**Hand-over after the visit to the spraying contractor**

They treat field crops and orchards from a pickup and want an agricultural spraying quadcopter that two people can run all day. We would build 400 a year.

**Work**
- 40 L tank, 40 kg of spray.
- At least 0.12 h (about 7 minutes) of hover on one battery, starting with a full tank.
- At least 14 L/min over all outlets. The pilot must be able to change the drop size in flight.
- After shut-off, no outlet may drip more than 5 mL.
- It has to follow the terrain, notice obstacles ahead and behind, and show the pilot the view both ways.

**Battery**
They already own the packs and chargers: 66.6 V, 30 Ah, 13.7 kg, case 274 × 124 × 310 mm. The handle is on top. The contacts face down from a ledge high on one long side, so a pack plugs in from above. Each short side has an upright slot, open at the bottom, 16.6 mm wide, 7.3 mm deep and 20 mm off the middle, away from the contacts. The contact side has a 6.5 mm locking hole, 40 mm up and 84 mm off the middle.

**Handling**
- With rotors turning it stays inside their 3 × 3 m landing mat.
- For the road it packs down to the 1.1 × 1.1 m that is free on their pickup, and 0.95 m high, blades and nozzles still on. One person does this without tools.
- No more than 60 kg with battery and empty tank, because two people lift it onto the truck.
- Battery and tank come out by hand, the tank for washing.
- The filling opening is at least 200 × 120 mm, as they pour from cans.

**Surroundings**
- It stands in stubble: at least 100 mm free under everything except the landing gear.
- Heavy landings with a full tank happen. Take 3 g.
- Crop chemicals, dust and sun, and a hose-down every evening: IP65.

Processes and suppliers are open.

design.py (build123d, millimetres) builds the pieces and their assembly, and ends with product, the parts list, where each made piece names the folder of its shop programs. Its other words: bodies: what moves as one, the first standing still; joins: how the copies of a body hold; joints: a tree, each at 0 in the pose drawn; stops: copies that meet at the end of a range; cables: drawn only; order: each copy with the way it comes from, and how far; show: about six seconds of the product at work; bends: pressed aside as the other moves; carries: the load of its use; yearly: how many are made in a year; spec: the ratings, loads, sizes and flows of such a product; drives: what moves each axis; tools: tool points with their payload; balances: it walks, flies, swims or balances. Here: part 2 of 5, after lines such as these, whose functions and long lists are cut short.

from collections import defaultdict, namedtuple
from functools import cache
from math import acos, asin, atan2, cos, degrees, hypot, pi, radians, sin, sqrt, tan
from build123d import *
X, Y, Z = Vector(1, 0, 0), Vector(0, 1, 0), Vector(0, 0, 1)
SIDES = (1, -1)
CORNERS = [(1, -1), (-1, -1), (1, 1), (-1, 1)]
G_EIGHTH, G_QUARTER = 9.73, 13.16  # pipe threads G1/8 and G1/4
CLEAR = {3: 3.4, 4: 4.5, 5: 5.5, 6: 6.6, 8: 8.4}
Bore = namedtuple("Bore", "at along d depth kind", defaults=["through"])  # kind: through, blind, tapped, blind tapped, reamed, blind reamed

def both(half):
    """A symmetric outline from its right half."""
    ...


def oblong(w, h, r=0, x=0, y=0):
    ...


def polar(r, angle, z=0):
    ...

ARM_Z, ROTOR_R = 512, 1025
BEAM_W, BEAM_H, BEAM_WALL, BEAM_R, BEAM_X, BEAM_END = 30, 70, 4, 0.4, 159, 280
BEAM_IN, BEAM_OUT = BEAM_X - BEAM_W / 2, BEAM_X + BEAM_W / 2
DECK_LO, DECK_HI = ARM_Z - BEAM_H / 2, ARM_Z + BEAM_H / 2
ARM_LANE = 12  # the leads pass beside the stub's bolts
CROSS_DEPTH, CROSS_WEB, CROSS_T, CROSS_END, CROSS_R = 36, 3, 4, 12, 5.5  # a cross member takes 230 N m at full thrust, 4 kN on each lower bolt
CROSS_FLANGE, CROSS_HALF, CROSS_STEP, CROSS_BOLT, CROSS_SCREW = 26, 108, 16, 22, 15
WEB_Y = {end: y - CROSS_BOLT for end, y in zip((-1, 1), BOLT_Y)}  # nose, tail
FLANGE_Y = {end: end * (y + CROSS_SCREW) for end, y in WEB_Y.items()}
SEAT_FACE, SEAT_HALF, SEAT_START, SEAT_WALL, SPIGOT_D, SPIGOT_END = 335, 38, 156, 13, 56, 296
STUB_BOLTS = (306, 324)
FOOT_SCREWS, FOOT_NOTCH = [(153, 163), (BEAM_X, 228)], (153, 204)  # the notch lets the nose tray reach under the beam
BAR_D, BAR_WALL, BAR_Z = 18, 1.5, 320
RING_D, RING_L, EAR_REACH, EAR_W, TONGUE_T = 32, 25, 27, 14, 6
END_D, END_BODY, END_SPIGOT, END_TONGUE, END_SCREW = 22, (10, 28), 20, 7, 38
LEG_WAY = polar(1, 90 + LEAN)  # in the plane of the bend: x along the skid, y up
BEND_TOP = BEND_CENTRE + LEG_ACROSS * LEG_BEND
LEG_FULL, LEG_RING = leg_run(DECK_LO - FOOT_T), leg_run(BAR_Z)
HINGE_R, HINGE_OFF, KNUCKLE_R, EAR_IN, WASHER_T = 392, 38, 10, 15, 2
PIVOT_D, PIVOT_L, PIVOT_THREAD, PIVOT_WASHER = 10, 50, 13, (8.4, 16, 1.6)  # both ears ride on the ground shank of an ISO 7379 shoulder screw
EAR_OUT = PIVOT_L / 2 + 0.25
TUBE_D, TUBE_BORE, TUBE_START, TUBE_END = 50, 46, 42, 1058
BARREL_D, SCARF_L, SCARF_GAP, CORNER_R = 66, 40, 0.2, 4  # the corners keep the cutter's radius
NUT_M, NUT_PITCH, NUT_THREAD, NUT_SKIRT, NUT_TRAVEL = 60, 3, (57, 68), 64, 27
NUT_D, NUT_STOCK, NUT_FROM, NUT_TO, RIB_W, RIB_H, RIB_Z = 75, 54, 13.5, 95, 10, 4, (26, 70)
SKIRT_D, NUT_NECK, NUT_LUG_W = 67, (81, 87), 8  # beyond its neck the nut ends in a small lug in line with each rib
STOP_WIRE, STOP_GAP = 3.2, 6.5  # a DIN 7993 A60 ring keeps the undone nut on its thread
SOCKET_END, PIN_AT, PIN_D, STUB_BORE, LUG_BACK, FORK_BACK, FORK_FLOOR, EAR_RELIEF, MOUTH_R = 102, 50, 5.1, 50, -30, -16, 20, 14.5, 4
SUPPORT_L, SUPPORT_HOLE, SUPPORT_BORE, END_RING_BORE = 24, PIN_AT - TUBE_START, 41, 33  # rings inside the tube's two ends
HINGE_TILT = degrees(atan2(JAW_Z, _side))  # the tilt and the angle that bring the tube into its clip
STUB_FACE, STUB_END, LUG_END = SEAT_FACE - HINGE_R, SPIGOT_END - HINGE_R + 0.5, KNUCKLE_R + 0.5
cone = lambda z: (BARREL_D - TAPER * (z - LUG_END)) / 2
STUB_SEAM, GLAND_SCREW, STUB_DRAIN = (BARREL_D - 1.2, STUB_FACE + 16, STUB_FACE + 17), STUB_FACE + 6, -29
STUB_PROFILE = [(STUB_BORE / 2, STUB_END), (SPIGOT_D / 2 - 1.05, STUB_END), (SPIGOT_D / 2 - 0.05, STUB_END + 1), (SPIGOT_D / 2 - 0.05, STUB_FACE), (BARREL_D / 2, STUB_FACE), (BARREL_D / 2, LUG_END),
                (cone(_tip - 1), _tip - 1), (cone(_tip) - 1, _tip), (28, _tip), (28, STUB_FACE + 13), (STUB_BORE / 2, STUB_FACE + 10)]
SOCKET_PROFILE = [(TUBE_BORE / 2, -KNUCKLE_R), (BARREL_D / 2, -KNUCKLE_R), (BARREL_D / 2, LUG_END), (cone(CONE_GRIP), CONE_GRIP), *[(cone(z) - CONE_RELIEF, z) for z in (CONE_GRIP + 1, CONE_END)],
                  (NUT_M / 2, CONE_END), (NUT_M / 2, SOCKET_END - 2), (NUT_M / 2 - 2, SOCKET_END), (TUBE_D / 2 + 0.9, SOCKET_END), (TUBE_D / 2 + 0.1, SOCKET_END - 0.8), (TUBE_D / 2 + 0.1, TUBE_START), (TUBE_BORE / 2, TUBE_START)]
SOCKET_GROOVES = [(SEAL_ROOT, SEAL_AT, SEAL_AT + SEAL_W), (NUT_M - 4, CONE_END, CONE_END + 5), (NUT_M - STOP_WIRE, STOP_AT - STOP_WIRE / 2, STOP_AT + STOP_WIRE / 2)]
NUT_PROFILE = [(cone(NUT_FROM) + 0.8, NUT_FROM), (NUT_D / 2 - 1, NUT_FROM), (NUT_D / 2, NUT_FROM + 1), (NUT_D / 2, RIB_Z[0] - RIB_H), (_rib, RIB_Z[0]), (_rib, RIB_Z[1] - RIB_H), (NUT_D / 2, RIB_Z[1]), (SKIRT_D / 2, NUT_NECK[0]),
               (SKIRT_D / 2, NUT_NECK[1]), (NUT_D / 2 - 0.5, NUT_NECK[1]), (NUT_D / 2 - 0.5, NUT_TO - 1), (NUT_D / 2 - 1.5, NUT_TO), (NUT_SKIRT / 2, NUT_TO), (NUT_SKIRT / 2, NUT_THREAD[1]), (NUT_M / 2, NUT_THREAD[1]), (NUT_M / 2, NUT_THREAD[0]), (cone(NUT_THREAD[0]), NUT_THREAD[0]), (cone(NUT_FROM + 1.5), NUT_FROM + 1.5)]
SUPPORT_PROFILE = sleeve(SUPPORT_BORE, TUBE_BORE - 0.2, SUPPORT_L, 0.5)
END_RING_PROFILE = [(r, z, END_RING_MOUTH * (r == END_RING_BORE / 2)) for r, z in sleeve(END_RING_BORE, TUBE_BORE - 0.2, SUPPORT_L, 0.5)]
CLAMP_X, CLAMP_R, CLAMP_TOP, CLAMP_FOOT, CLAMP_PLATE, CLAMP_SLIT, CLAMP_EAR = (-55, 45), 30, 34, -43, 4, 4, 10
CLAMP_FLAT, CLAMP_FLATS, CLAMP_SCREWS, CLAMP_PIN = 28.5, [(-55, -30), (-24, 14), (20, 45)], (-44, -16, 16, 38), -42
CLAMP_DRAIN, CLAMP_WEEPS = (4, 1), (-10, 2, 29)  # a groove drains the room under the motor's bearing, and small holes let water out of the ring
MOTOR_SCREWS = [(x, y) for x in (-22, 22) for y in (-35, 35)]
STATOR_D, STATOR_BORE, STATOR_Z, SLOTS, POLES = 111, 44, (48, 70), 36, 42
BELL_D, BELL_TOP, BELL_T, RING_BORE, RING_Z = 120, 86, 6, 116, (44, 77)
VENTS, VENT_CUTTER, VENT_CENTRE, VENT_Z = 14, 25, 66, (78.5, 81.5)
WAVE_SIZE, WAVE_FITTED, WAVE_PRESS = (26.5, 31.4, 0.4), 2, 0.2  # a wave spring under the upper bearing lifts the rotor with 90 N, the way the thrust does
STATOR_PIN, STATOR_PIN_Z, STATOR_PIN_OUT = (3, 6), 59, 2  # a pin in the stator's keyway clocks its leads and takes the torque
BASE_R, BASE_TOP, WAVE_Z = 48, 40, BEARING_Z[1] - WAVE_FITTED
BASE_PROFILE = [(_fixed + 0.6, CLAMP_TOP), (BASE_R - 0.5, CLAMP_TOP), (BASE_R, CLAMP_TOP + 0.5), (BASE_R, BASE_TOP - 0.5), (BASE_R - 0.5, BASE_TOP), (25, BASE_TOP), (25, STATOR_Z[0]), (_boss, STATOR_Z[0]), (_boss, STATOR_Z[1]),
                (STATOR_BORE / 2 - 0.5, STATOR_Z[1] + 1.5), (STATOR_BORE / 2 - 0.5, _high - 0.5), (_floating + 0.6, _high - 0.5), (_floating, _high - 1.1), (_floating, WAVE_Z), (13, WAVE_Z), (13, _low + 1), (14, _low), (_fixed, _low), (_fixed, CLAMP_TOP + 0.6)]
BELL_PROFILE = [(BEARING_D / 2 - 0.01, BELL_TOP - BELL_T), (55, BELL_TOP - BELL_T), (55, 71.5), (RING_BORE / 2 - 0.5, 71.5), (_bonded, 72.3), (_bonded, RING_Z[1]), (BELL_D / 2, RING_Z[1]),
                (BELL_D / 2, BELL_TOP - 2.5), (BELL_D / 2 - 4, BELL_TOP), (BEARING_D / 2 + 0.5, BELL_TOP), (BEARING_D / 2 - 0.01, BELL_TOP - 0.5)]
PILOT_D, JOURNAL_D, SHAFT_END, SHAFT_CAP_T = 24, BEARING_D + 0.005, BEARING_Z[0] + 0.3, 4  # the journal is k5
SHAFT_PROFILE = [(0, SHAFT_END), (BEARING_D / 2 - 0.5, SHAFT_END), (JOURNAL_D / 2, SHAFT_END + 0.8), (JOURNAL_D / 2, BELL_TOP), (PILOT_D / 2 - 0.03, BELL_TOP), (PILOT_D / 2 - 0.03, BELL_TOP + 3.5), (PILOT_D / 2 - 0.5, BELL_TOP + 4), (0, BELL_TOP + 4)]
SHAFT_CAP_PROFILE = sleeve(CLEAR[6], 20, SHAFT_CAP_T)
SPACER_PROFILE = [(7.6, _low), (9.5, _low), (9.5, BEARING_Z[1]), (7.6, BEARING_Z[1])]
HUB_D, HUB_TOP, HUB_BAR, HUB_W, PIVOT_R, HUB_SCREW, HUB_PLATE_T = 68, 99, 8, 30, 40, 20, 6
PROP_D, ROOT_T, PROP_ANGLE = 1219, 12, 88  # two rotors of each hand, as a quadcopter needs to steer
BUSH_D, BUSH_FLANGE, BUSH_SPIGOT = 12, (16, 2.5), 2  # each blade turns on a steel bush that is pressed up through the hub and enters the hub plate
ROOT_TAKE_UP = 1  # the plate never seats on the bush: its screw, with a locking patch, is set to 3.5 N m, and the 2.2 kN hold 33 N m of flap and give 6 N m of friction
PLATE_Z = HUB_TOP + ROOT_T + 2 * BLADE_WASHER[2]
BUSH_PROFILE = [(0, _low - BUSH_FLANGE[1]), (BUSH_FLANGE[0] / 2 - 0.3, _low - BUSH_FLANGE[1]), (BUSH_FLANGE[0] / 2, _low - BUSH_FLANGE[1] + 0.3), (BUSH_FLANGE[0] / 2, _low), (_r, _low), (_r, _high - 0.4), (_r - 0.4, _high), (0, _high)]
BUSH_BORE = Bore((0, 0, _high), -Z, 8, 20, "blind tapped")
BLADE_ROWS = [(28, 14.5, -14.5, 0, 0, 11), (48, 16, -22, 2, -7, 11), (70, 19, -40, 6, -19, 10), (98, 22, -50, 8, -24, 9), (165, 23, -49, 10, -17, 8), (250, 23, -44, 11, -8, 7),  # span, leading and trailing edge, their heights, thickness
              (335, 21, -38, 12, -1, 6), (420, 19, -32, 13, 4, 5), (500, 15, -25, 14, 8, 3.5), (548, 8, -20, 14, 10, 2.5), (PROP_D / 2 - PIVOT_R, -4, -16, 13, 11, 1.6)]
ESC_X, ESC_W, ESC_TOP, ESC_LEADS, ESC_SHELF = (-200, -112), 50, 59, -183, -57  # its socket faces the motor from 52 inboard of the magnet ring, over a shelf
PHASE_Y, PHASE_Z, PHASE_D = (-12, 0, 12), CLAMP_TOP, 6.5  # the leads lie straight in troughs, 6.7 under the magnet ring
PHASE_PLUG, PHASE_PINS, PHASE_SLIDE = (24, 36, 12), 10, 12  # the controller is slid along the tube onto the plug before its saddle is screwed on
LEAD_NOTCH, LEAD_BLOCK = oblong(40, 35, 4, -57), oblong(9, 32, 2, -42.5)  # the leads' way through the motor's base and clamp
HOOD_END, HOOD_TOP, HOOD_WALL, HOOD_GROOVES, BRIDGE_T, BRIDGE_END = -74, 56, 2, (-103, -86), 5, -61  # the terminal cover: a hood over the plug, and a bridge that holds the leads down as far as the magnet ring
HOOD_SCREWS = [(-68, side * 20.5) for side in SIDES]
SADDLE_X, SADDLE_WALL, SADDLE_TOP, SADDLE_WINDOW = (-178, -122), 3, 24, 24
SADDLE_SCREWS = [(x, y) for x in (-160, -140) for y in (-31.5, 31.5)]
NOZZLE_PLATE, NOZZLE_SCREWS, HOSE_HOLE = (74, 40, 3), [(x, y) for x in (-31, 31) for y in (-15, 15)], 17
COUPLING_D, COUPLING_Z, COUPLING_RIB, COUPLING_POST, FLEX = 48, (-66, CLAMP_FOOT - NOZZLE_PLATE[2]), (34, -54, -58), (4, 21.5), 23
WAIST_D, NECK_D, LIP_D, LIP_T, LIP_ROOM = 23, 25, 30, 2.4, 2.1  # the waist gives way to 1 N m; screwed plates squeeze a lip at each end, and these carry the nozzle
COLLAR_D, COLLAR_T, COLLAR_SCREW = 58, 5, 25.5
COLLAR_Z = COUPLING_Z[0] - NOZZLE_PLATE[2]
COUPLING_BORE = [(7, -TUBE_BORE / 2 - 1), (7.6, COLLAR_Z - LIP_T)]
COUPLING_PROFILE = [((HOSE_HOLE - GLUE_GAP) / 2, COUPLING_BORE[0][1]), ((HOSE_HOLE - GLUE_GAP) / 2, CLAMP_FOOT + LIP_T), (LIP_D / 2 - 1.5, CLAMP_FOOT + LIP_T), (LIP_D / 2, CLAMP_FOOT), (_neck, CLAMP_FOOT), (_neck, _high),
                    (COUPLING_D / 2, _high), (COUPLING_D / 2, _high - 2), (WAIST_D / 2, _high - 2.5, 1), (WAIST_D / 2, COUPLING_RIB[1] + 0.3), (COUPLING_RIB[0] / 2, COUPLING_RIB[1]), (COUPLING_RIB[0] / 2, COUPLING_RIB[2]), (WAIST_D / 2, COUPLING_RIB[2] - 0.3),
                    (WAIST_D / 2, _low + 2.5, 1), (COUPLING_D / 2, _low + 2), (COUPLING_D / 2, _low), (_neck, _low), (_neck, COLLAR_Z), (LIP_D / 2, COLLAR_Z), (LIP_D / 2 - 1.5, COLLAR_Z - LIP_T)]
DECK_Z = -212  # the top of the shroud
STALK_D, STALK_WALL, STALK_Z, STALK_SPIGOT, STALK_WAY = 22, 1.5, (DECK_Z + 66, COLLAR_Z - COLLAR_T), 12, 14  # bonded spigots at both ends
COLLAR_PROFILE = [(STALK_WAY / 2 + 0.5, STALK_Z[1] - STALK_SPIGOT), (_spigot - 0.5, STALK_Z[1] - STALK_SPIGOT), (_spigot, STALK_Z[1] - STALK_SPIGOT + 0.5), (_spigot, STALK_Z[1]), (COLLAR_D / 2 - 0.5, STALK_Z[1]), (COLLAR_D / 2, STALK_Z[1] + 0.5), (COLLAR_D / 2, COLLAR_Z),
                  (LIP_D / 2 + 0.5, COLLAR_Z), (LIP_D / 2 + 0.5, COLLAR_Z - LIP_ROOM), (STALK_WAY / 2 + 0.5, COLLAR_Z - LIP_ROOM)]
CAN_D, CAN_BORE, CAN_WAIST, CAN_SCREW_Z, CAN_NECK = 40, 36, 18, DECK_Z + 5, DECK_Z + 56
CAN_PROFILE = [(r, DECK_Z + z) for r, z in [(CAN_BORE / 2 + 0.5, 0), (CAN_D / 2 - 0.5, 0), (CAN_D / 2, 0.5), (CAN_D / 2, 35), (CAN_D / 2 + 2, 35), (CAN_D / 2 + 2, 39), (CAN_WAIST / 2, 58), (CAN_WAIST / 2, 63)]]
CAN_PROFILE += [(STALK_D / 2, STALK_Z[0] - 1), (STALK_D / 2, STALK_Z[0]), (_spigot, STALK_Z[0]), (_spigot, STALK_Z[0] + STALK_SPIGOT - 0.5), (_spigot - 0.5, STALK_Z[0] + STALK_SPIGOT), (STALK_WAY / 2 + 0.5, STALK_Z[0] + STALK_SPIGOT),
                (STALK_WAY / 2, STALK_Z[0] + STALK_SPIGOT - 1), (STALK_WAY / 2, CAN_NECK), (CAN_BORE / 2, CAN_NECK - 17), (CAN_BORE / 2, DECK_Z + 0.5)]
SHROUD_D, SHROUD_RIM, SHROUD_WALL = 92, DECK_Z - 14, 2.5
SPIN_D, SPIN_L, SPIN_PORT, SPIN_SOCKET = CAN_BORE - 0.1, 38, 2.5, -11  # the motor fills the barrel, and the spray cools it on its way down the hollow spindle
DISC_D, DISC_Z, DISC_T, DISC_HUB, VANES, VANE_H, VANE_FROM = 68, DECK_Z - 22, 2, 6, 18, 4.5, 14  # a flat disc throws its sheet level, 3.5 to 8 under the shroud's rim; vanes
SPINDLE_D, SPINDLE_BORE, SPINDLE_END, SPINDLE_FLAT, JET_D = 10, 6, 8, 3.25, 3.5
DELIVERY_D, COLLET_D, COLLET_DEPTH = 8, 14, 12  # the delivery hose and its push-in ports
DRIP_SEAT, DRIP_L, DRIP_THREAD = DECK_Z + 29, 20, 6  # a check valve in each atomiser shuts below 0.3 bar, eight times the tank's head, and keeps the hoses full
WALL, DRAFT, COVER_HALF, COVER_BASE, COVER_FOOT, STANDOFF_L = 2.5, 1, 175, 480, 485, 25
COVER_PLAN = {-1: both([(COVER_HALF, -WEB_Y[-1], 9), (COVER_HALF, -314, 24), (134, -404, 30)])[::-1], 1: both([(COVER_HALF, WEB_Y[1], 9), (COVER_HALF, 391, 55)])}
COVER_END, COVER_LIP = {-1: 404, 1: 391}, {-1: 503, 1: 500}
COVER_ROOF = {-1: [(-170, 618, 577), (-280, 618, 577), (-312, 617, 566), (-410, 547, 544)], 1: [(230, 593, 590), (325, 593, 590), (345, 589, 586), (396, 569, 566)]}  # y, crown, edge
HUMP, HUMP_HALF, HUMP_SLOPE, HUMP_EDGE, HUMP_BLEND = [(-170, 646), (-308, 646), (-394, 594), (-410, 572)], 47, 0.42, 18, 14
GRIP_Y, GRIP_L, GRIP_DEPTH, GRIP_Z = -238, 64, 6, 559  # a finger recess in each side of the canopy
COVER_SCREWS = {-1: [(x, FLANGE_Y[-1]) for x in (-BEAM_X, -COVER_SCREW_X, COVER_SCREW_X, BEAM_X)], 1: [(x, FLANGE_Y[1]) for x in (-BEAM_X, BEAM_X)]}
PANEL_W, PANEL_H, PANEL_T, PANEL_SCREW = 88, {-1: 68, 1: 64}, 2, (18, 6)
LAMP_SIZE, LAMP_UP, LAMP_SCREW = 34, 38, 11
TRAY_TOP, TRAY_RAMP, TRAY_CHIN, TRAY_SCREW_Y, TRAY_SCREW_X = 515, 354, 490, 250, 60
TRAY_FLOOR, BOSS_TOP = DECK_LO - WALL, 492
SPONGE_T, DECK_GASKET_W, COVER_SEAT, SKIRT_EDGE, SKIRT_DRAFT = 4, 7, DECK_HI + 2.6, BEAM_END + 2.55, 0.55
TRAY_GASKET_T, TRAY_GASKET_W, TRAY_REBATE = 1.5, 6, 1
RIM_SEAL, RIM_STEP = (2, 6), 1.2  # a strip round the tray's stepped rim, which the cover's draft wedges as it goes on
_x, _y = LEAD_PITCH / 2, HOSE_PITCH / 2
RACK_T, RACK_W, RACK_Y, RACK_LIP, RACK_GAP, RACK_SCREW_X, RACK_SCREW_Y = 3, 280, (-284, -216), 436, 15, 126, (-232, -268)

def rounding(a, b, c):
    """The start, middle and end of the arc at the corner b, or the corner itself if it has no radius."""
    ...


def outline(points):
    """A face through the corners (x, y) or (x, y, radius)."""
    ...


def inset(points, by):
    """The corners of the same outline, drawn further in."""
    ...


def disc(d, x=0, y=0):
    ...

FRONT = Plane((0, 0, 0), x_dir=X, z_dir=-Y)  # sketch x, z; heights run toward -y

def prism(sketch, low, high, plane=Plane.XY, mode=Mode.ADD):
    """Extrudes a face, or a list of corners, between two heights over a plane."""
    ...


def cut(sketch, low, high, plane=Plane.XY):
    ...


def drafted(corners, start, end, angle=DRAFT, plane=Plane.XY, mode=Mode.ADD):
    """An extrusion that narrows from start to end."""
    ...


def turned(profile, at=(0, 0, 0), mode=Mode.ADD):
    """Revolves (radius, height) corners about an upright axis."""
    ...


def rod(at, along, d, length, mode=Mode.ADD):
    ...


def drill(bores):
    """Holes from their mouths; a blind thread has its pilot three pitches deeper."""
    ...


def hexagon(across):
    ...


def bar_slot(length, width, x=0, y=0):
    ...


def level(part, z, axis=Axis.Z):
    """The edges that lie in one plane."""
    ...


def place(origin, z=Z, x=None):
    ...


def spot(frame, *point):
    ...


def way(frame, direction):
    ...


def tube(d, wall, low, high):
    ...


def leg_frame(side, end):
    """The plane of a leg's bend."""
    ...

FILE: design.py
def ring_frame(side, end):
    leg = leg_frame(side, end)
    along = way(leg, LEG_WAY)
    return place(spot(leg, BEND_TOP + LEG_WAY * LEG_RING), along * (side * end), (X - along * along.X) * -side)


BAR_EYE = spot(ring_frame(1, 1), EAR_REACH, 0, 0)
BAR_BORES = [Bore((-BAR_D / 2, 0, end * (BAR_EYE.X - END_SCREW)), X, 4.2, BAR_WALL + 1) for end in SIDES]


@cache
def make_crossbar():
    with BuildPart() as part:
        tube(BAR_D, BAR_WALL, END_BODY[1] - BAR_EYE.X, BAR_EYE.X - END_BODY[1])
        drill(BAR_BORES)
    return part.part


# ---------------------------------------------------------------- arm fold
SWING = Plane((0, 0, 0), x_dir=Z, z_dir=Y)  # sketch along the arm and toward the pivot; heights run along the pivot
PIVOT_BORE = Bore((HINGE_OFF, EAR_OUT, 0), -Y, PIVOT_D + 0.05, 2 * EAR_OUT, "reamed")
CLOCKED = [polar(1, 90 + hand * HINGE_TILT) for hand in SIDES]  # plumb on a left-hand and on a right-hand arm
STUB_BORES = [Bore(up * (SPIGOT_D / 2) + Z * (r - HINGE_R), -up, 5.2, SPIGOT_D) for up in CLOCKED for r in STUB_BOLTS]
GLAND_TAPS = [Bore(out * (BARREL_D / 2) + Z * GLAND_SCREW, -out, 4, (BARREL_D - STUB_BORE) / 2, "tapped") for out in (X, Y, -X, -Y)]  # four screws stand behind the gland
STUB_DRAINS = [Bore((0, side * BARREL_D / 2, STUB_DRAIN), Y * -side, 4, 5, "tapped") for side in SIDES]  # two more close the holes through which the joint is rinsed
SOCKET_BORES = [Bore(up * (side * cone(PIN_AT)) + Z * PIN_AT, up * -side, 5, 7, "tapped") for up in CLOCKED for side in SIDES]


@cache
def keyhole(bore, half):
    """The extruded section of stub and socket: a tube with a lug for the pivot."""
    return (disc(BARREL_D) + outline([(0, -half), (HINGE_OFF + KNUCKLE_R, -half), (HINGE_OFF + KNUCKLE_R, half), (0, half)]) - disc(bore)).face()


def knuckle(side, face=0):
    """The pivot's eye, and the round that leads from it to the split face; side 1 lies outboard."""
    centre = face + side * CORNER_R
    foot = HINGE_OFF - sqrt((KNUCKLE_R + CORNER_R) ** 2 - centre**2)
    web = outline([(face, foot), (centre, foot), (0, HINGE_OFF), (face - side, HINGE_OFF)]) - disc(2 * CORNER_R, centre, foot)
    return disc(2 * KNUCKLE_R, 0, HINGE_OFF) + web


@cache
def stub_side():
    tip, top, r = SCARF_L - SCARF_GAP, HINGE_OFF + KNUCKLE_R, BARREL_D / 2 + 1
    body = outline([(STUB_END, -r), (tip, -r), (tip, -4.2), (tip - 4.2, 0), (0, 0, CORNER_R), (0, top), (-5, top, 9), (LUG_BACK - 1.5, r - 0.8), (STUB_END, r - 0.8)])
    return (body + knuckle(1)).face()


@cache
def socket_side():
    r = BARREL_D / 2 + 1
    body = outline([(SOCKET_END, r), (LUG_END, r), (LUG_END, HINGE_OFF), (KNUCKLE_R - 0.5, HINGE_OFF + 2.85), (SCARF_GAP, HINGE_OFF), (SCARF_GAP, 4.2), (SCARF_GAP + 4.2, 0), (SCARF_L, 0, CORNER_R), (SCARF_L, -r), (SOCKET_END, -r)])
    return (body + knuckle(-1, SCARF_GAP)).face()


FORK_GAP = oblong(60, 2 * EAR_IN, 6, FORK_BACK + 30)


def groove(root, low, high):
    turned([(root / 2, low), (BARREL_D, low), (BARREL_D, high), (root / 2, high)], mode=Mode.SUBTRACT)


@cache
def make_hinge_stub():
    with BuildPart() as part:
        prism(keyhole(STUB_BORE, EAR_OUT), LUG_BACK, LUG_END)
        turned(STUB_PROFILE)
        groove(*STUB_SEAM)
        rod((0, 0, LUG_BACK), Z, 56, 2 * SCARF_L, Mode.SUBTRACT)
        prism(stub_side(), -BARREL_D, BARREL_D, SWING, Mode.INTERSECT)
        cut(FORK_GAP, FORK_FLOOR, 60, Plane((0, 0, 0), x_dir=Z, z_dir=X))
        drill([PIVOT_BORE, *STUB_BORES, *GLAND_TAPS, *STUB_DRAINS])
    return part.part


@cache
def make_arm_socket():
    with BuildPart() as part:
        prism(keyhole(TUBE_BORE, EAR_IN - WASHER_T), -KNUCKLE_R, LUG_END)
        turned(SOCKET_PROFILE)
        for sizes in SOCKET_GROOVES:
            groove(*sizes)
        prism(socket_side(), -BARREL_D, BARREL_D, SWING, Mode.INTERSECT)
        r = TUBE_BORE / 2  # the harness slides over this edge at each fold
        turned([(0, -2), (r + MOUTH_R, -2), (r + MOUTH_R, SCARF_GAP), (r, SCARF_GAP, MOUTH_R), (r, MOUTH_R + 2), (0, MOUTH_R + 2)], mode=Mode.SUBTRACT)
        for side in SIDES:
            rod((HINGE_OFF, side * (EAR_IN - WASHER_T), 0), Y * side, 2 * EAR_RELIEF, 30, Mode.SUBTRACT)
        drill([PIVOT_BORE, *SOCKET_BORES])
    return part.part


@cache
def nut_section():
    """The nut's extrusion: a tube with two ribs for the hand."""
    return (disc(NUT_D) + outline(oblong(NUT_D + 2 * RIB_H - 1, RIB_W, 1.5)) - disc(NUT_STOCK)).face()


@cache
def nut_lugs():
    face = (disc(SKIRT_D) + outline(oblong(NUT_D + 4, NUT_LUG_W))).face()
    return face.fillet_2d(CORNER_R, [v for v in face.vertices() if abs(hypot(v.X, v.Y) - SKIRT_D / 2) < 1e-3 and abs(abs(v.Y) - NUT_LUG_W / 2) < 1e-3])


@cache
def make_folding_nut():
    with BuildPart() as part:
        prism(nut_section(), NUT_FROM, NUT_TO)
        turned(NUT_PROFILE, mode=Mode.INTERSECT)
        cut((disc(2 * NUT_D) - nut_lugs()).face(), NUT_NECK[1], NUT_TO)
    return part.part


@cache
def make_stop_ring():
    with BuildPart() as part:
        Torus(NUT_M / 2, STOP_WIRE / 2)
        cut(oblong(20, STOP_GAP, 0, NUT_M / 2), -STOP_WIRE, STOP_WIRE)
    return part.part


@cache
def make_pivot_screw():
    """Its origin lies at the end of the shoulder."""
    r = PIVOT_D / 2 - 0.01
    with BuildPart() as part:
        turned([(0, -PIVOT_THREAD), (3.2, -PIVOT_THREAD), (4, 0.8 - PIVOT_THREAD), (4, -2.8), (3.1, -2), (3.1, 0), (r - 0.3, 0), (r, 0.3), (r, PIVOT_L), (8, PIVOT_L), (8, PIVOT_L + 6.3), (7.3, PIVOT_L + 7), (0, PIVOT_L + 7)])
        cut(hexagon(5), PIVOT_L + 2, PIVOT_L + 7)
    return part.part


GLAND_D, GLAND_T = STUB_BORE + 1, 8  # it grips the arm's harness and closes the stub
GLAND_R = HINGE_R + GLAND_SCREW - 2 - GLAND_T
HARNESS_AT, HARNESS_D = ARM_LANE / sqrt(2), 20  # the braided sleeve round an arm's leads and hose


@cache
def make_cable_gland():
    with BuildPart() as part:
        prism(disc(GLAND_D), 0, GLAND_T)
        cut(disc(HARNESS_D, HARNESS_AT), 0, GLAND_T)
    return part.part


SUPPORT_BORES = [Bore((TUBE_BORE / 2, 0, SUPPORT_HOLE), -X, PIN_D, TUBE_BORE)]


@cache
def make_support_ring():
    with BuildPart() as part:
        turned(SUPPORT_PROFILE)
        drill(SUPPORT_BORES)
    return part.part


END_RING_BORES = [Bore((side * (TUBE_BORE / 2 - 0.1), 0, SUPPORT_HOLE), X * -side, 5, (TUBE_BORE - END_RING_BORE) / 2, "tapped") for side in SIDES]
RETURN_D, RETURN_R = 4, 19.5  # the harness's return cord passes the ring under the leads, and is knotted behind it
END_RING_BORES += [Bore((0, -RETURN_R, 0), Z, RETURN_D + 0.2, SUPPORT_L)]


@cache
def make_end_ring():
    with BuildPart() as part:
        turned(END_RING_PROFILE)
        drill(END_RING_BORES)
    return part.part


@cache
def make_arm_tube():
    with BuildPart() as part:
        start = HINGE_R + TUBE_START - ROTOR_R
        rod((start, 0, 0), X, TUBE_D, TUBE_END - ROTOR_R - start)
        rod((start, 0, 0), X, TUBE_BORE, TUBE_END, Mode.SUBTRACT)
        drill([Bore((HINGE_R + PIN_AT - ROTOR_R, 0, TUBE_D / 2), -Z, PIN_D, TUBE_D), Bore((CLAMP_PIN, TUBE_D / 2, 0), -Y, PIN_D, TUBE_D), Bore((0, 0, 0), -Z, HOSE_HOLE + 1, TUBE_D)])
        cut(bar_slot(30, 22, ESC_LEADS), 0, TUBE_D)
    return part.part


# ---------------------------------------------------------------- propulsion
@cache
def clamp_section():
    top, foot = CLAMP_TOP - CLAMP_PLATE, CLAMP_FOOT + CLAMP_PLATE
    body = both([(20, CLAMP_FOOT, 1), (20, foot, 1), (CLAMP_EAR, foot), (CLAMP_EAR, -20), (18, 0), (18, top, 2), (41, top, 1), (41, CLAMP_TOP, 1), (CLAMP_DRAIN[0] / 2, CLAMP_TOP), (CLAMP_DRAIN[0] / 2, CLAMP_TOP - CLAMP_DRAIN[1], 0.5)])
    return (disc(2 * CLAMP_R) + outline(body) - disc(TUBE_D + 0.1)).face()


LEAD_FLOOR = PHASE_Z - PHASE_D / 2 - 0.25
CLAMP_BOLTS = [Bore((x, CLAMP_EAR, CLAMP_FOOT + 8.5), -Y, CLEAR[4], CLAMP_EAR - 1) for x in CLAMP_SCREWS]
CLAMP_MOTOR = [Bore((x, y, CLAMP_TOP - CLAMP_PLATE), Z, CLEAR[4], CLAMP_PLATE) for x, y in MOTOR_SCREWS]
CLAMP_PINS = [Bore((CLAMP_PIN, side * CLAMP_FLAT, 0), Y * -side, 5.2, 4) for side in SIDES]
CLAMP_BORES = CLAMP_BOLTS + CLAMP_MOTOR + CLAMP_PINS + [Bore((b.at[0], -CLAMP_EAR, b.at[2]), Y, 4, CLAMP_EAR - 1, "tapped") for b in CLAMP_BOLTS]
CLAMP_BORES += [Bore((x, y, CLAMP_FOOT), Z, 3, CLAMP_PLATE, "tapped") for x, y in NOZZLE_SCREWS] + [Bore((0, 0, CLAMP_FOOT), Z, HOSE_HOLE, 22)]
CLAMP_BORES += [Bore((x, side * CLAMP_FLAT, 0), Y * -side, 3, 4) for x in CLAMP_WEEPS for side in SIDES]


@cache
def make_motor_clamp():
    with BuildPart() as part:
        prism(clamp_section(), *CLAMP_X, Plane.YZ)
        cut(oblong(200, CLAMP_SLIT), CLAMP_FOOT, 0)
        for side in SIDES:
            for low, high in CLAMP_FLATS:
                cut(oblong(10, 40, 0, side * (CLAMP_FLAT + 5)), low, high, Plane.YZ)
        cut(disc(LIP_D + 1), CLAMP_FOOT, CLAMP_FOOT + LIP_ROOM)
        cut(LEAD_NOTCH, LEAD_FLOOR, CLAMP_TOP)
        drill(CLAMP_BORES)
    return part.part


BASE_BORES = [Bore((x, y, CLAMP_TOP), Z, 4, 6, "tapped") for x, y in MOTOR_SCREWS]
BELL_BORES = [Bore((i * HUB_SCREW, j * HUB_SCREW, BELL_TOP), -Z, 5, BELL_T, "tapped") for i, j in CORNERS]
SHAFT_BORE = Bore((0, 0, SHAFT_END), Z, 6, 14, "blind tapped")
STATOR_PIN_BORE = Bore((STATOR_BORE / 2, 0, STATOR_PIN_Z), -X, STATOR_PIN[0], STATOR_PIN[1] - STATOR_PIN_OUT, "blind reamed")

@cache
def make_motor_base():
    with BuildPart() as part:
        turned(BASE_PROFILE)
        cut(LEAD_NOTCH, CLAMP_TOP, BASE_TOP)
        drill([*BASE_BORES, STATOR_PIN_BORE])
    return part.part


@cache
def make_motor_bell():
    with BuildPart() as part:
        turned(BELL_PROFILE)
        with Locations((0, 0, sum(VENT_Z) / 2)), PolarLocations(VENT_CENTRE, VENTS):
            Cylinder(VENT_CUTTER / 2, VENT_Z[1] - VENT_Z[0], mode=Mode.SUBTRACT)
        drill(BELL_BORES)
    return part.part


@cache
def make_motor_shaft():
    with BuildPart() as part:
        turned(SHAFT_PROFILE)
        drill([SHAFT_BORE])
    return part.part


@cache
def make_shaft_cap():
    with BuildPart() as part:
        turned(SHAFT_CAP_PROFILE)
    return part.part


@cache
def make_blade_bush():
    with BuildPart() as part:
        turned(BUSH_PROFILE)
        drill([BUSH_BORE])
    return part.part


@cache
def make_wave_spring():
    """Three waves of flat wire with a gap; its crests stand a little into the bearing that they press."""
    bore, outside, t = WAVE_SIZE
    rise = (WAVE_FITTED + WAVE_PRESS - t) / 2
    with BuildPart() as part:
        loft([Rot(0, 0, angle) * (Plane.XZ * outline(oblong((outside - bore) / 2, t, 0, (outside + bore) / 4, t / 2 + rise * (1 + sin(radians(3 * angle)))))) for angle in range(10, 360, 10)])
    return part.part


@cache
def make_stator_pin():
    d, length = STATOR_PIN
    with BuildPart() as part:
        prism(disc(d), 0, length)
        chamfer(part.edges().filter_by(GeomType.CIRCLE), 0.1 * d)
    return part.part


@cache
def make_bearing_spacer():
    with BuildPart() as part:
        turned(SPACER_PROFILE)
    return part.part


@cache
def make_stator():
    low, high = STATOR_Z
    with BuildPart() as part:
        tube(82, 5, low, high)
        tube(STATOR_BORE + 8, 4, low, high)
        with Locations((0, 0, (low + high) / 2)):
            with PolarLocations(31, 6):
                Box(12, 5, high - low)
            with PolarLocations(47.9, SLOTS):  # teeth, each with its coil
                Box(15, 4, high - low)
            with PolarLocations(47.5, SLOTS):
                Box(11, 6.8, high - low + 9)
        prism(LEAD_BLOCK, PHASE_Z - PHASE_D / 2, low - 4)  # the potted block in which its leads end
        cut(oblong(2 * STATOR_PIN_OUT + 0.4, STATOR_PIN[0] + 0.05, 0, STATOR_BORE / 2), low, high)
    return part.part


@cache
def make_magnet_ring():
    with BuildPart() as part:
        tube(BELL_D, (BELL_D - RING_BORE) / 2, *RING_Z)
        with Locations((0, 0, sum(STATOR_Z) / 2)), PolarLocations(STATOR_D / 2 + 2, POLES):
            Box(3, 6.5, 24)
    return part.part


@cache
def hub_plan():
    return (disc(HUB_D) + outline(bar_slot(2 * PIVOT_R + HUB_W, HUB_W))).face()


HUB_BORES = [Bore((*b.at[:2], HUB_TOP), -Z, CLEAR[5], HUB_TOP - BELL_TOP) for b in BELL_BORES]
HUB_PIVOTS = [Bore((side * PIVOT_R, 0, HUB_TOP), -Z, BUSH_D, HUB_BAR, "reamed") for side in SIDES]
HUB_CORNER, HUB_RELIEF = 4.5, BUSH_FLANGE[0] + 1


def hub_rounded():
    face = hub_plan()
    return face.fillet_2d(HUB_CORNER, [v for v in face.vertices() if abs(hypot(v.X, v.Y) - HUB_D / 2) < 1e-3 and abs(abs(v.Y) - HUB_W / 2) < 1e-3])


@cache
def make_propeller_hub():
    with BuildPart() as part:
        prism(hub_rounded(), HUB_TOP - HUB_BAR, HUB_TOP)
        prism(disc(HUB_D), BELL_TOP, HUB_TOP - HUB_BAR)
        cut(disc(PILOT_D), BELL_TOP, HUB_TOP)
        for side in SIDES:
            cut(disc(HUB_RELIEF, side * PIVOT_R), BELL_TOP, HUB_TOP - HUB_BAR)
        drill(HUB_BORES + HUB_PIVOTS)
    return part.part


PLATE_BORES = [Bore((side * PIVOT_R, 0, PLATE_Z + HUB_PLATE_T), -Z, CLEAR[8], HUB_PLATE_T) for side in SIDES]
PLATE_SEATS = [Bore((side * PIVOT_R, 0, PLATE_Z), Z, BUSH_D + 0.1, BUSH_SPIGOT + ROOT_TAKE_UP, "blind") for side in SIDES]


@cache
def make_hub_plate():
    with BuildPart() as part:
        prism(bar_slot(2 * PIVOT_R + HUB_W, HUB_W), PLATE_Z, PLATE_Z + HUB_PLATE_T)
        cut(bar_slot(44, 9), PLATE_Z, PLATE_Z + HUB_PLATE_T)
        drill(PLATE_BORES + PLATE_SEATS)
    return part.part


def aerofoil(hand, span, lead, trail, lead_z, trail_z, thick):
    nose, tail = Vector(span, hand * lead, lead_z), Vector(span, hand * trail, trail_z)
    up = X.cross(nose - tail).normalized() * hand
    camber = 0.04 * (nose - tail).length * min((span - BLADE_ROWS[0][0]) / 90, 1)
    shape = [(0.8, 0.22), (0.55, 0.42), (0.3, 0.5), (0.1, 0.37)]  # share of the chord, share of the thickness
    side = lambda sign: [nose + (tail - nose) * f + up * (4 * camber * f * (1 - f) + sign * t * thick) for f, t in shape]
    ends = tail + up * 0.3, tail - up * 0.3
    return Face(Wire([Edge.make_spline([ends[0], *side(1), nose, *side(-1)[::-1], ends[1]], parameters=list(range(11))), Edge.make_line(*ends[::-1])]))


def blade(hand):
    with BuildPart() as part:
        loft([aerofoil(hand, *row) for row in BLADE_ROWS])
        prism([(-HUB_W / 2, -HUB_W / 2, HUB_W / 2), (34, -HUB_W / 2, 5), (34, HUB_W / 2, 5), (-HUB_W / 2, HUB_W / 2, HUB_W / 2)], -ROOT_T / 2, ROOT_T / 2)
        drill([Bore((0, 0, ROOT_T / 2), -Z, BUSH_D + 0.1, ROOT_T)])
    return part.part


@cache
def make_ccw_blade():
    return blade(1)


@cache
def make_cw_blade():
    return blade(-1)


ESC_BORES = [Bore((x, y, SADDLE_TOP + 6), -Z, CLEAR[3], 5) for x, y in SADDLE_SCREWS]
ESC_TAPS = [Bore((x, y, PHASE_Z), -Z, 3, 7, "blind") for x, y in HOOD_SCREWS]
HOOD_BORES = [Bore((x, y, PHASE_Z + BRIDGE_T), -Z, CLEAR[3], BRIDGE_T) for x, y in HOOD_SCREWS]


def phase_pins(play):
    """Three shrouded 6 mm contacts; one shroud is square, so the plug goes in one way only."""
    return [outline(oblong(9 + play, 9 + play, 1, PHASE_Y[0], PHASE_Z)), *(disc(9 + play, y, PHASE_Z) for y in PHASE_Y[1:])]


def lead_troughs(start, end):
    for y in PHASE_Y:
        rod((start, y, PHASE_Z), X, PHASE_D, end - start, Mode.SUBTRACT)


@cache
def make_speed_controller():
    with BuildPart() as part:
        prism(oblong(ESC_X[1] - ESC_X[0], ESC_W, 6, sum(ESC_X) / 2), TUBE_D / 2, ESC_TOP)
        chamfer(level(part, ESC_TOP), 3)
        prism(oblong(34, 72, 4, sum(SADDLE_X) / 2), SADDLE_TOP + 1, SADDLE_TOP + 6)
        prism(oblong(ESC_SHELF - SADDLE_X[1], ESC_W, 3, (ESC_SHELF + SADDLE_X[1]) / 2), TUBE_D / 2, PHASE_Z)
        cut(oblong(PHASE_PLUG[1] + 0.6, PHASE_PLUG[2] + 0.6, 0, 0, PHASE_Z), ESC_X[1], ESC_X[1] + PHASE_PLUG[0] + PHASE_SLIDE, Plane.YZ)
        for pin in phase_pins(0.2):
            cut(pin, ESC_X[1] - PHASE_PINS - 0.2, ESC_X[1], Plane.YZ)
        lead_troughs(ESC_X[1], ESC_SHELF)
        with Locations((ESC_X[0] + 32, 0, ESC_TOP)), GridLocations(1, 5.5, 1, 8):  # cooling fins
            Box(50, 3, 12, mode=Mode.SUBTRACT)
        with Locations((ESC_X[1] - 16, 0, ESC_TOP)):
            Box(6, ESC_W, 8, mode=Mode.SUBTRACT)
        drill(ESC_BORES + ESC_TAPS)
    return part.part


@cache
def make_phase_plug():
    length, w, h = PHASE_PLUG
    with BuildPart() as part:
        prism(oblong(w, h, 2, 0, PHASE_Z), ESC_X[1], ESC_X[1] + length, Plane.YZ)
        for pin in phase_pins(0):
            prism(pin, ESC_X[1] - PHASE_PINS, ESC_X[1], Plane.YZ)
    return part.part


def hood_body(wall):
    """The terminal cover's hood, with two grooves across it; with a wall, the room inside it."""
    start = ESC_X[1] + 0.3
    grooves = [(x + u, HOOD_TOP - v) for x in HOOD_GROOVES for u, v in ((-3.5, 0), (-2, 3), (2, 3), (3.5, 0))]
    with BuildPart() as part:
        drafted(inset(oblong(HOOD_END - start, ESC_W, 3, (HOOD_END + start) / 2), wall), PHASE_Z, HOOD_TOP)
        prism(inset([(start - 5, PHASE_Z - 5), (start - 5, HOOD_TOP), *grooves, (HOOD_END + 5, HOOD_TOP), (HOOD_END + 5, PHASE_Z - 5)], wall), -ESC_W, ESC_W, FRONT, Mode.INTERSECT)
    return part.part


@cache
def terminal_skin():
    with BuildPart() as part:
        add(hood_body(0))
        drafted(oblong(BRIDGE_END - HOOD_END + 8, ESC_W - 0.4, 3, (BRIDGE_END + HOOD_END - 8) / 2), PHASE_Z, PHASE_Z + BRIDGE_T)
    return part.part


@cache
def make_terminal_cover():
    with BuildPart() as part:
        add(terminal_skin())
        add(hood_body(HOOD_WALL), mode=Mode.SUBTRACT)
        drafted(oblong(12, PHASE_PLUG[1] + 1, 0, ESC_X[1]), PHASE_Z, PHASE_Z + PHASE_PLUG[2] / 2 + 0.3, mode=Mode.SUBTRACT)
        lead_troughs(HOOD_END - 2 * HOOD_WALL, BRIDGE_END)
        drill(HOOD_BORES)
    return part.part


_in, _out = TUBE_D / 2, TUBE_D / 2 + SADDLE_WALL
SADDLE_SECTION = [(-_in, -_in, _in), (_in, -_in, _in), (_in, SADDLE_TOP, 1), (36, SADDLE_TOP, 1), (36, SADDLE_TOP - 5, 1), (_out, SADDLE_TOP - 5, 0.5), (_out, -_out, _out),
                  (-_out, -_out, _out), (-_out, SADDLE_TOP - 5, 0.5), (-36, SADDLE_TOP - 5, 1), (-36, SADDLE_TOP, 1), (-_in, SADDLE_TOP, 1)]
SADDLE_BORES = [Bore((x, y, SADDLE_TOP), -Z, 3, 5, "tapped") for x, y in SADDLE_SCREWS] + [Bore((sum(SADDLE_X) / 2, side * _out, 0), Y * -side, SADDLE_WINDOW, 9) for side in SIDES]


@cache
def make_controller_saddle():
    with BuildPart() as part:
        prism(SADDLE_SECTION, *SADDLE_X, Plane.YZ)
        drill(SADDLE_BORES)
    return part.part


@cache
def make_position_lamp():
    with BuildPart() as part:
        turned([(0, -10), (TUBE_D / 2 + 0.05, -10), (TUBE_D / 2 + 0.05, 0), (29, 0), (29, 11, 3), (19, 15), (17, 25, 5), (0, 26)])
        prism(oblong(22, 18, 5, -30), 2, 12)
        with Locations((0, 0, 12)), PolarLocations(23.5, 4, 45):
            Cylinder(3.5, 8)
    return part.part


# ---------------------------------------------------------------- nozzle
NOZZLE_BORES = [Bore((x, y, COUPLING_Z[1]), Z, CLEAR[3], NOZZLE_PLATE[2]) for x, y in NOZZLE_SCREWS]


@cache
def make_nozzle_plate():
    with BuildPart() as part:
        prism(oblong(*NOZZLE_PLATE[:2], 4), COUPLING_Z[1], CLAMP_FOOT)
        cut(disc(NECK_D), COUPLING_Z[1], CLAMP_FOOT)
        drill(NOZZLE_BORES)
    return part.part


@cache
def make_nozzle_coupling():
    with BuildPart() as part:
        turned(COUPLING_PROFILE + COUPLING_BORE[::-1])
        for side in SIDES:  # two posts keep it from swaying along the arm
            prism(disc(COUPLING_POST[0], side * COUPLING_POST[1]), *COUPLING_Z)
    return part.part


COLLAR_BORES = [Bore(polar(COLLAR_SCREW, 45 + 90 * k, STALK_Z[1]), Z, CLEAR[3], COLLAR_T) for k in range(4)]
COLLAR_TAPS = [Bore(b.at + Z * COLLAR_T, Z, 3, NOZZLE_PLATE[2], "tapped") for b in COLLAR_BORES]


@cache
def make_coupling_plate():
    with BuildPart() as part:
        tube(COLLAR_D, (COLLAR_D - NECK_D) / 2, COLLAR_Z, COUPLING_Z[0])
        drill(COLLAR_TAPS)
    return part.part


@cache
def make_stalk_collar():
    with BuildPart() as part:
        turned(COLLAR_PROFILE)
        drill(COLLAR_BORES)
    return part.part


@cache
def make_nozzle_stalk():
    with BuildPart() as part:
        tube(STALK_D, STALK_WALL, *STALK_Z)
    return part.part


CAN_BORES = [Bore((0, side * CAN_D / 2, CAN_SCREW_Z), Y * -side, CLEAR[3], (CAN_D - CAN_BORE) / 2) for side in SIDES]


@cache
def make_atomiser_barrel():
    with BuildPart() as part:
        turned(CAN_PROFILE)
        drill(CAN_BORES)
    return part.part


SHROUD_CUP = CAN_D / 2 + 2.8
SHROUD_SIDE = [Bore((0, side * SHROUD_CUP, CAN_SCREW_Z), Y * -side, CLEAR[3], 3) for side in SIDES]


def shroud_skin():
    """The top of the shroud, filled down to its rim."""
    r = SHROUD_D / 2
    with BuildPart() as part:
        turned([(0, SHROUD_RIM), (r, SHROUD_RIM), (r - 0.2, DECK_Z - 6.5, 2), (SHROUD_CUP + 0.1, DECK_Z), (SHROUD_CUP - 0.1, DECK_Z + 10), (CAN_D / 2 + 0.2, DECK_Z + 10), (CAN_D / 2 + 0.05, DECK_Z), (0, DECK_Z)])
        for k in range(6):
            frame = Plane((0, 0, 0), x_dir=polar(1, 60 * k), z_dir=Z)
            loft([frame * outline([(SHROUD_CUP - 1, -1.2), (r - 1.5, -1.2), (r - 1.5, 1.2), (SHROUD_CUP - 1, 1.2)]).moved(Pos(0, 0, DECK_Z - 7)),
                  frame * Face(Wire.make_polygon([(SHROUD_CUP - 1, -0.9, DECK_Z + 6), (r - 3, -1.1, DECK_Z - 2), (r - 3, 1.1, DECK_Z - 2), (SHROUD_CUP - 1, 0.9, DECK_Z + 6)]))], ruled=True)
    return part.part


@cache
def shroud_moulding():
    r = SHROUD_D / 2 - SHROUD_WALL
    with BuildPart() as part:
        add(shroud_skin())
        turned([(0, SHROUD_RIM), (r, SHROUD_RIM), (r - 0.2, DECK_Z - 8.4, 1), (SHROUD_CUP, DECK_Z - SHROUD_WALL), (0, DECK_Z - SHROUD_WALL)], mode=Mode.SUBTRACT)
        drill([Bore((0, 0, DECK_Z), -Z, SPINDLE_D + 2, SHROUD_WALL)])
    return part.part


@cache
def make_atomiser_shroud():
    with BuildPart() as part:
        add(shroud_moulding())
        drill(SHROUD_SIDE)
    return part.part


def spindle_end(play):
    return (disc(SPINDLE_END + play) - outline(oblong(4, 8, 0, SPINDLE_FLAT + play / 2 + 2))).face()


DISC_BORE, SPINDLE_TAP = Bore((0, 0, DISC_Z - DISC_HUB - DISC_T), Z, CLEAR[3], DISC_T), Bore((0, 0, DISC_Z - DISC_HUB), Z, 3, 5, "blind")
DISC_PROFILE = [(0, DISC_Z - DISC_HUB - DISC_T), (6, DISC_Z - DISC_HUB - DISC_T, 0.5), (6.3, DISC_Z - DISC_T, 1), (DISC_D / 2 - 3, DISC_Z - DISC_T), (DISC_D / 2, DISC_Z - 1), (DISC_D / 2, DISC_Z), (0, DISC_Z)]


@cache
def make_atomiser_disc():
    r = DISC_D / 2 - 0.5
    with BuildPart() as part:
        turned(DISC_PROFILE)
        for k in range(VANES):
            drafted(oblong(r - VANE_FROM, 1.4, 0, (r + VANE_FROM) / 2), DISC_Z, DISC_Z + VANE_H, plane=Plane((0, 0, 0), x_dir=polar(1, 360 / VANES * k), z_dir=Z))
        cut(spindle_end(0.1), DISC_Z - DISC_HUB, DISC_Z)
        drill([DISC_BORE])
    return part.part


def push_in(at):
    """An upright push-in port with its release ring; its collet grips the hose, and its O-ring seals it."""
    x, y, z = at
    prism(disc(COLLET_D, x, y), z - COLLET_DEPTH, z - 2)
    prism(disc(COLLET_D - 4, x, y), z - 2, z - 1)
    prism(disc(COLLET_D - 1, x, y), z - 1, z)
    drill([Bore(at, -Z, DELIVERY_D + 0.1, COLLET_DEPTH, "blind"), Bore(at, -Z, 5, COLLET_DEPTH + 6, "blind")])


SPIN_BORES = [Bore((0, side * SPIN_D / 2, CAN_SCREW_Z), Y * -side, 3, 7, "blind") for side in SIDES]
SPIN_TAP = Bore((SPIN_PORT, 0, DRIP_SEAT), -Z, G_EIGHTH, DRIP_THREAD + 1.5, "blind")
SPIN_INLET = (SPIN_PORT, 0, DRIP_SEAT + DRIP_L)
SPINDLE_TOP = DRIP_SEAT - SPIN_TAP.depth - 2


@cache
def make_atomiser_motor():
    with BuildPart() as part:
        turned([(0, DECK_Z), (SPIN_D / 2, DECK_Z), (SPIN_D / 2, DECK_Z + SPIN_L - 1), (SPIN_D / 2 - 1, DECK_Z + SPIN_L), (0, DECK_Z + SPIN_L)])
        cut(disc(COLLET_D + 1, SPIN_PORT), DRIP_SEAT, DECK_Z + SPIN_L)
        drill([*SPIN_BORES, SPIN_TAP, Bore((0, 0, DECK_Z), Z, SPINDLE_D + 0.06, SPINDLE_TOP + 0.1 - DECK_Z, "blind"), Bore((SPIN_PORT / 2, 0, SPINDLE_TOP), Z, SPINDLE_BORE, 3, "blind")])
    return part.part


@cache
def make_drip_valve():
    """Its origin lies on its shoulder."""
    with BuildPart() as part:
        prism(disc(G_EIGHTH), -DRIP_THREAD, 0)
        prism(disc(COLLET_D), 0, DRIP_L - COLLET_DEPTH)
        prism(hexagon(15), DRIP_L - 10, DRIP_L - 6)
        push_in((0, 0, DRIP_L))
        cut(disc(5), -DRIP_THREAD, DRIP_L)
    return part.part


@cache
def make_atomiser_spindle():
    jets = [Bore(polar(SPINDLE_D / 2, angle, DISC_Z + JET_D / 2 + 0.5), polar(-1, angle), JET_D, SPINDLE_D) for angle in (0, 90)]
    with BuildPart() as part:
        prism(disc(SPINDLE_D), DISC_Z + 0.1, SPINDLE_TOP)
        prism(spindle_end(0), DISC_Z - DISC_HUB, DISC_Z + 0.1)
        drill([SPINDLE_TAP, Bore((0, 0, SPINDLE_TOP), -Z, SPINDLE_BORE, SPINDLE_TOP - DISC_Z - 0.3, "blind"), *jets])
    return part.part


# ---------------------------------------------------------------- covers and trays
def roof_line(stations, y, k):
    """A height along the roof, its creases rounded over 12."""
    def straight(y):
        a, b = next((pair for pair in zip(stations, stations[1:]) if abs(y) < abs(pair[1][0])), stations[-2:])
        return a[k] + (b[k] - a[k]) * (y - a[0]) / (b[0] - a[0])

    return sum(straight(y + step) for step in range(-6, 7)) / 13


def roof_rows(stations, wall):
    """Even rows of a roof, each lowered by a wall measured square to it."""
    first, last = stations[0][0], stations[-1][0]
    rows = []
    for y in (first + (last - first) * k / 32 for k in range(33)):
        slope = (roof_line(stations, y + 1, 1) - roof_line(stations, y - 1, 1)) / 2
        rows.append((y, *(roof_line(stations, y, k) - wall * hypot(1, slope) for k in range(1, len(stations[0])))))
    return rows


def roof_section(crown, edge, hump, wall):
    """A cover's section: an arched roof, and on the nose a hump that is blended into it."""
    half, width = 190, HUMP_HALF - 0.65 * wall
    arch = lambda x: (x, crown - (crown - edge) * (x / COVER_HALF) ** 2)
    below = Wire.make_polygon([arch(-half), (-half, 460), (half, 460), arch(half)], close=False).edges()
    if not hump:
        return Face(Wire([Edge.make_three_point_arc(arch(half), arch(0), arch(-half)), *below]))
    foot = width
    for _ in range(8):
        foot = width + HUMP_SLOPE * (hump - arch(foot)[1])
    blend, rim = rounding(arch(foot + 9), (*arch(foot), HUMP_BLEND + wall), (width, hump)), rounding(arch(foot), (width, hump, HUMP_EDGE - wall), (0, hump))
    wing = [arch(half + (blend[0].X - half) * share) for share in (0, 0.25, 0.48, 0.67, 0.82, 0.92)]
    side = wing + [(p.X, p.Y) for p in (*blend, (blend[2] + rim[0]) / 2, *rim)] + [(rim[2].X * share, hump) for share in (0.72, 0.43, 0.14)]
    return Face(Wire([Edge.make_spline([Vector(p) for p in both(side)], parameters=list(range(2 * len(side)))), *below]))


def eaves(part):
    """The edges where the upright walls meet the roof."""
    walls = [f for f in part.faces() if abs(f.normal_at().Z) < 0.05]
    return [e for e in part.edges() if sum(any(e.is_same(h) for h in f.edges()) for f in walls) == 1 and e.center().Z > 540]


def cover_body(end, wall):
    """A cover filled down to its lowest edge; with a wall, the room inside it."""
    base = COVER_BASE - 5 * bool(wall)
    plan = inset(COVER_PLAN[end], wall + (base - COVER_BASE) * tan(radians(DRAFT)))
    rows = zip(roof_rows(COVER_ROOF[end], wall * 1.04), roof_rows(HUMP, wall))
    with BuildPart() as part:
        loft([FRONT.offset(-y) * roof_section(crown, edge, hump * (end < 0), wall) for (y, crown, edge), (_, hump) in rows])
        drafted(plan, base, 660, mode=Mode.INTERSECT)
        fillet(eaves(part), 5 - wall)
    return part.part


def skirt_edge(run):
    """The edge of a cover or tray that faces the beams' ends, so far along its draft."""
    return SKIRT_EDGE + run * tan(radians(SKIRT_DRAFT))


def cut_grips(wall):
    for side in SIDES:
        drafted(inset(oblong(4 * GRIP_DEPTH, GRIP_L, 4, side * (COVER_HALF + GRIP_DEPTH - 1), GRIP_Y), -wall), GRIP_Z - wall, 600, -3 * DRAFT, mode=Mode.SUBTRACT)


@cache
def cover_skin(end):
    with BuildPart() as part:
        add(cover_body(end, 0))
        if end < 0:
            cut_grips(0)
        for x, y in COVER_SCREWS[end]:  # screw wells
            turned([(0, DECK_HI + STANDOFF_L + WALL), (4.3, DECK_HI + STANDOFF_L + WALL), (5.3, 630), (0, 630)], (x, y, 0), Mode.SUBTRACT)
    return part.part


def panel_frame(end):
    """On the end face of a cover, at the middle of its lower edge: y up, z outward."""
    out = Vector(0, end * cos(radians(DRAFT)), sin(radians(DRAFT)))
    return place((0, end * (COVER_END[end] - (COVER_LIP[end] - COVER_BASE) * tan(radians(DRAFT))), COVER_LIP[end]), out, X * -end)


def panel_bores(end):
    holes = [(side * PANEL_SCREW[0], PANEL_SCREW[1], CLEAR[3]) for side in SIDES]
    holes += [(0, LAMP_UP, 6), *[(side * LAMP_SCREW, LAMP_UP, CLEAR[3]) for side in SIDES]] if end > 0 else []
    return [Bore((x, y, PANEL_T), -Z, d, PANEL_T) for x, y, d in holes]


def cover_bores(end):
    frame = panel_frame(end)
    return [Bore(spot(frame, *b.at[:2], 0), way(frame, -Z), b.d, WALL) for b in panel_bores(end)]


@cache
def cover_moulding(end):
    foot = DECK_HI + STANDOFF_L
    lip = [(0, 470), (0, COVER_SEAT), (SKIRT_EDGE, COVER_SEAT, 1), (skirt_edge(COVER_SEAT - COVER_FOOT - 6), COVER_FOOT + 6), (BEAM_END + 5, COVER_FOOT), (BEAM_END + 17, COVER_FOOT), (COVER_END[end] - 18, COVER_LIP[end]), (420, COVER_LIP[end]), (420, 470)]
    with BuildPart() as room:
        add(cover_body(end, WALL))
        if end < 0:
            cut_grips(WALL)
        for x, y in COVER_SCREWS[end]:
            turned([(0, foot), (6.3, foot, 1), (7.3, 630), (0, 630)], (x, y, 0), Mode.SUBTRACT)
    with BuildPart() as part:
        add(cover_skin(end))
        add(room.part, mode=Mode.SUBTRACT)
        cut([(end * p[0], *p[1:]) for p in lip], -200, 200, Plane.YZ)
        if end > 0:
            drafted(inset(PLUG_PLAN, -0.5), 596, 585, -DRAFT, mode=Mode.SUBTRACT)
        drill([Bore((x, y, foot + WALL), -Z, CLEAR[4], WALL) for x, y in COVER_SCREWS[end]])
    return part.part


def cover(end):
    with BuildPart() as part:
        add(cover_moulding(end))
        drill(cover_bores(end))
    return part.part


@cache
def make_nose_canopy():
    return cover(-1)


@cache
def make_tail_cover():
    return cover(1)


def panel(end):
    with BuildPart() as part:
        drafted(both([(PANEL_W / 2, 0, 1), (PANEL_W / 2, PANEL_H[end], 13)]), 0, PANEL_T, 12)
        drill(panel_bores(end))
    return part.part


@cache
def make_nose_panel():
    return panel(-1)


@cache
def make_tail_panel():
    return panel(1)


TRAY_IN = WALL + 0.2 + (TRAY_TOP - COVER_BASE) * tan(radians(DRAFT))


RIM_TOP = TRAY_TOP + RIM_SEAL[1]


def tray_rim(end, by):
    """The outline of a tray at its shoulder, drawn further in."""
    return inset([(x, end * (WEB_Y[end] - 10) if abs(y) == WEB_Y[end] else y, r) for x, y, r in COVER_PLAN[end]], TRAY_IN + by)


def tray_body(end, wall):
    """A tray filled to its shoulder; with a wall, the room inside it."""
    top, tip = RIM_TOP if wall else TRAY_TOP, COVER_END[end] - TRAY_IN
    keel = [(0, TRAY_FLOOR + wall), (TRAY_RAMP - 0.2 * wall, TRAY_FLOOR + wall, 20), (tip, TRAY_CHIN + 1.08 * wall), (tip, top), (0, top)]
    with BuildPart() as part:
        drafted(tray_rim(end, wall - (top - TRAY_TOP) * tan(radians(DRAFT))), top, TRAY_FLOOR - 1)
        prism([(end * p[0], *p[1:]) for p in keel], -200, 200, Plane.YZ, Mode.INTERSECT)
    return part.part

def tray_screws(end):
    return [Bore((side * x, y, TRAY_FLOOR), Z, CLEAR[4], WALL) for side in SIDES for x, y in ((BEAM_X, end * TRAY_SCREW_Y), (TRAY_SCREW_X, FLANGE_Y[end]))]


RACK_SCREWS = [Bore((side * RACK_SCREW_X, y, DECK_LO), -Z, CLEAR[4], WALL) for side in SIDES for y in RACK_SCREW_Y]
INSERT_D, INSERT_L = 4, 4  # heat-set inserts M3 for the cover's screws


def tray_pilots(end):
    frame = panel_frame(end)
    return [Bore(spot(frame, side * PANEL_SCREW[0], PANEL_SCREW[1], -WALL), way(frame, -Z), INSERT_D, 5) for side in SIDES]


def tray_plan(end):
    x, y = FOOT_NOTCH[0] - 0.5, FOOT_NOTCH[1] + 2
    back = [(BEAM_IN - 2, WEB_Y[end] + 2, 3), (BEAM_IN - 2, y, 3), (x, y, 2), (x, 239, 3), (200, 239)] if end < 0 else [(200, WEB_Y[end] + 2)]
    return [(p[0], end * p[1], *p[2:]) for p in both(back + [(200, 420)])]


def tray_gasket_plan(end):
    """Under the cross member's flange and the beams, to their ends."""
    w, flange, corner, inner, outer = TRAY_GASKET_W, WEB_Y[end] + CROSS_FLANGE, WEB_Y[end] + CROSS_DEPTH, BEAM_IN - 10, BEAM_IN + 1
    half = [(inner + w, flange - w), (inner + w, corner - w), (outer + w, corner - w), (outer + w, BEAM_END - w), (BEAM_OUT - 2, BEAM_END - w), (BEAM_OUT - 2, BEAM_END), (outer, BEAM_END), (outer, corner), (inner, corner), (inner, flange)]
    return [(x, end * y) for x, y in half + [(-x, y) for x, y in reversed(half)]]


def deck_gasket_plan(end):
    """On the cross member and the beams, under the cover's edge."""
    return [(x, end * y, r) for x, y, r in both([(BEAM_OUT, WEB_Y[end], 5), (BEAM_OUT, BEAM_END, 0), (BEAM_OUT - DECK_GASKET_W, BEAM_END, 0), (BEAM_OUT - DECK_GASKET_W, WEB_Y[end] + DECK_GASKET_W, 1)])]


_x, _z = BEAM_OUT - BEAM_WALL, DECK_HI + SPONGE_T
END_GASKET_PLAN = [(_x - 1.5, DECK_LO - 0.4), (COVER_HALF, DECK_LO - 0.4), (COVER_HALF, _z), (_x, _z), (_x, RIM_TOP + 1), (_x - 1.5, RIM_TOP)]
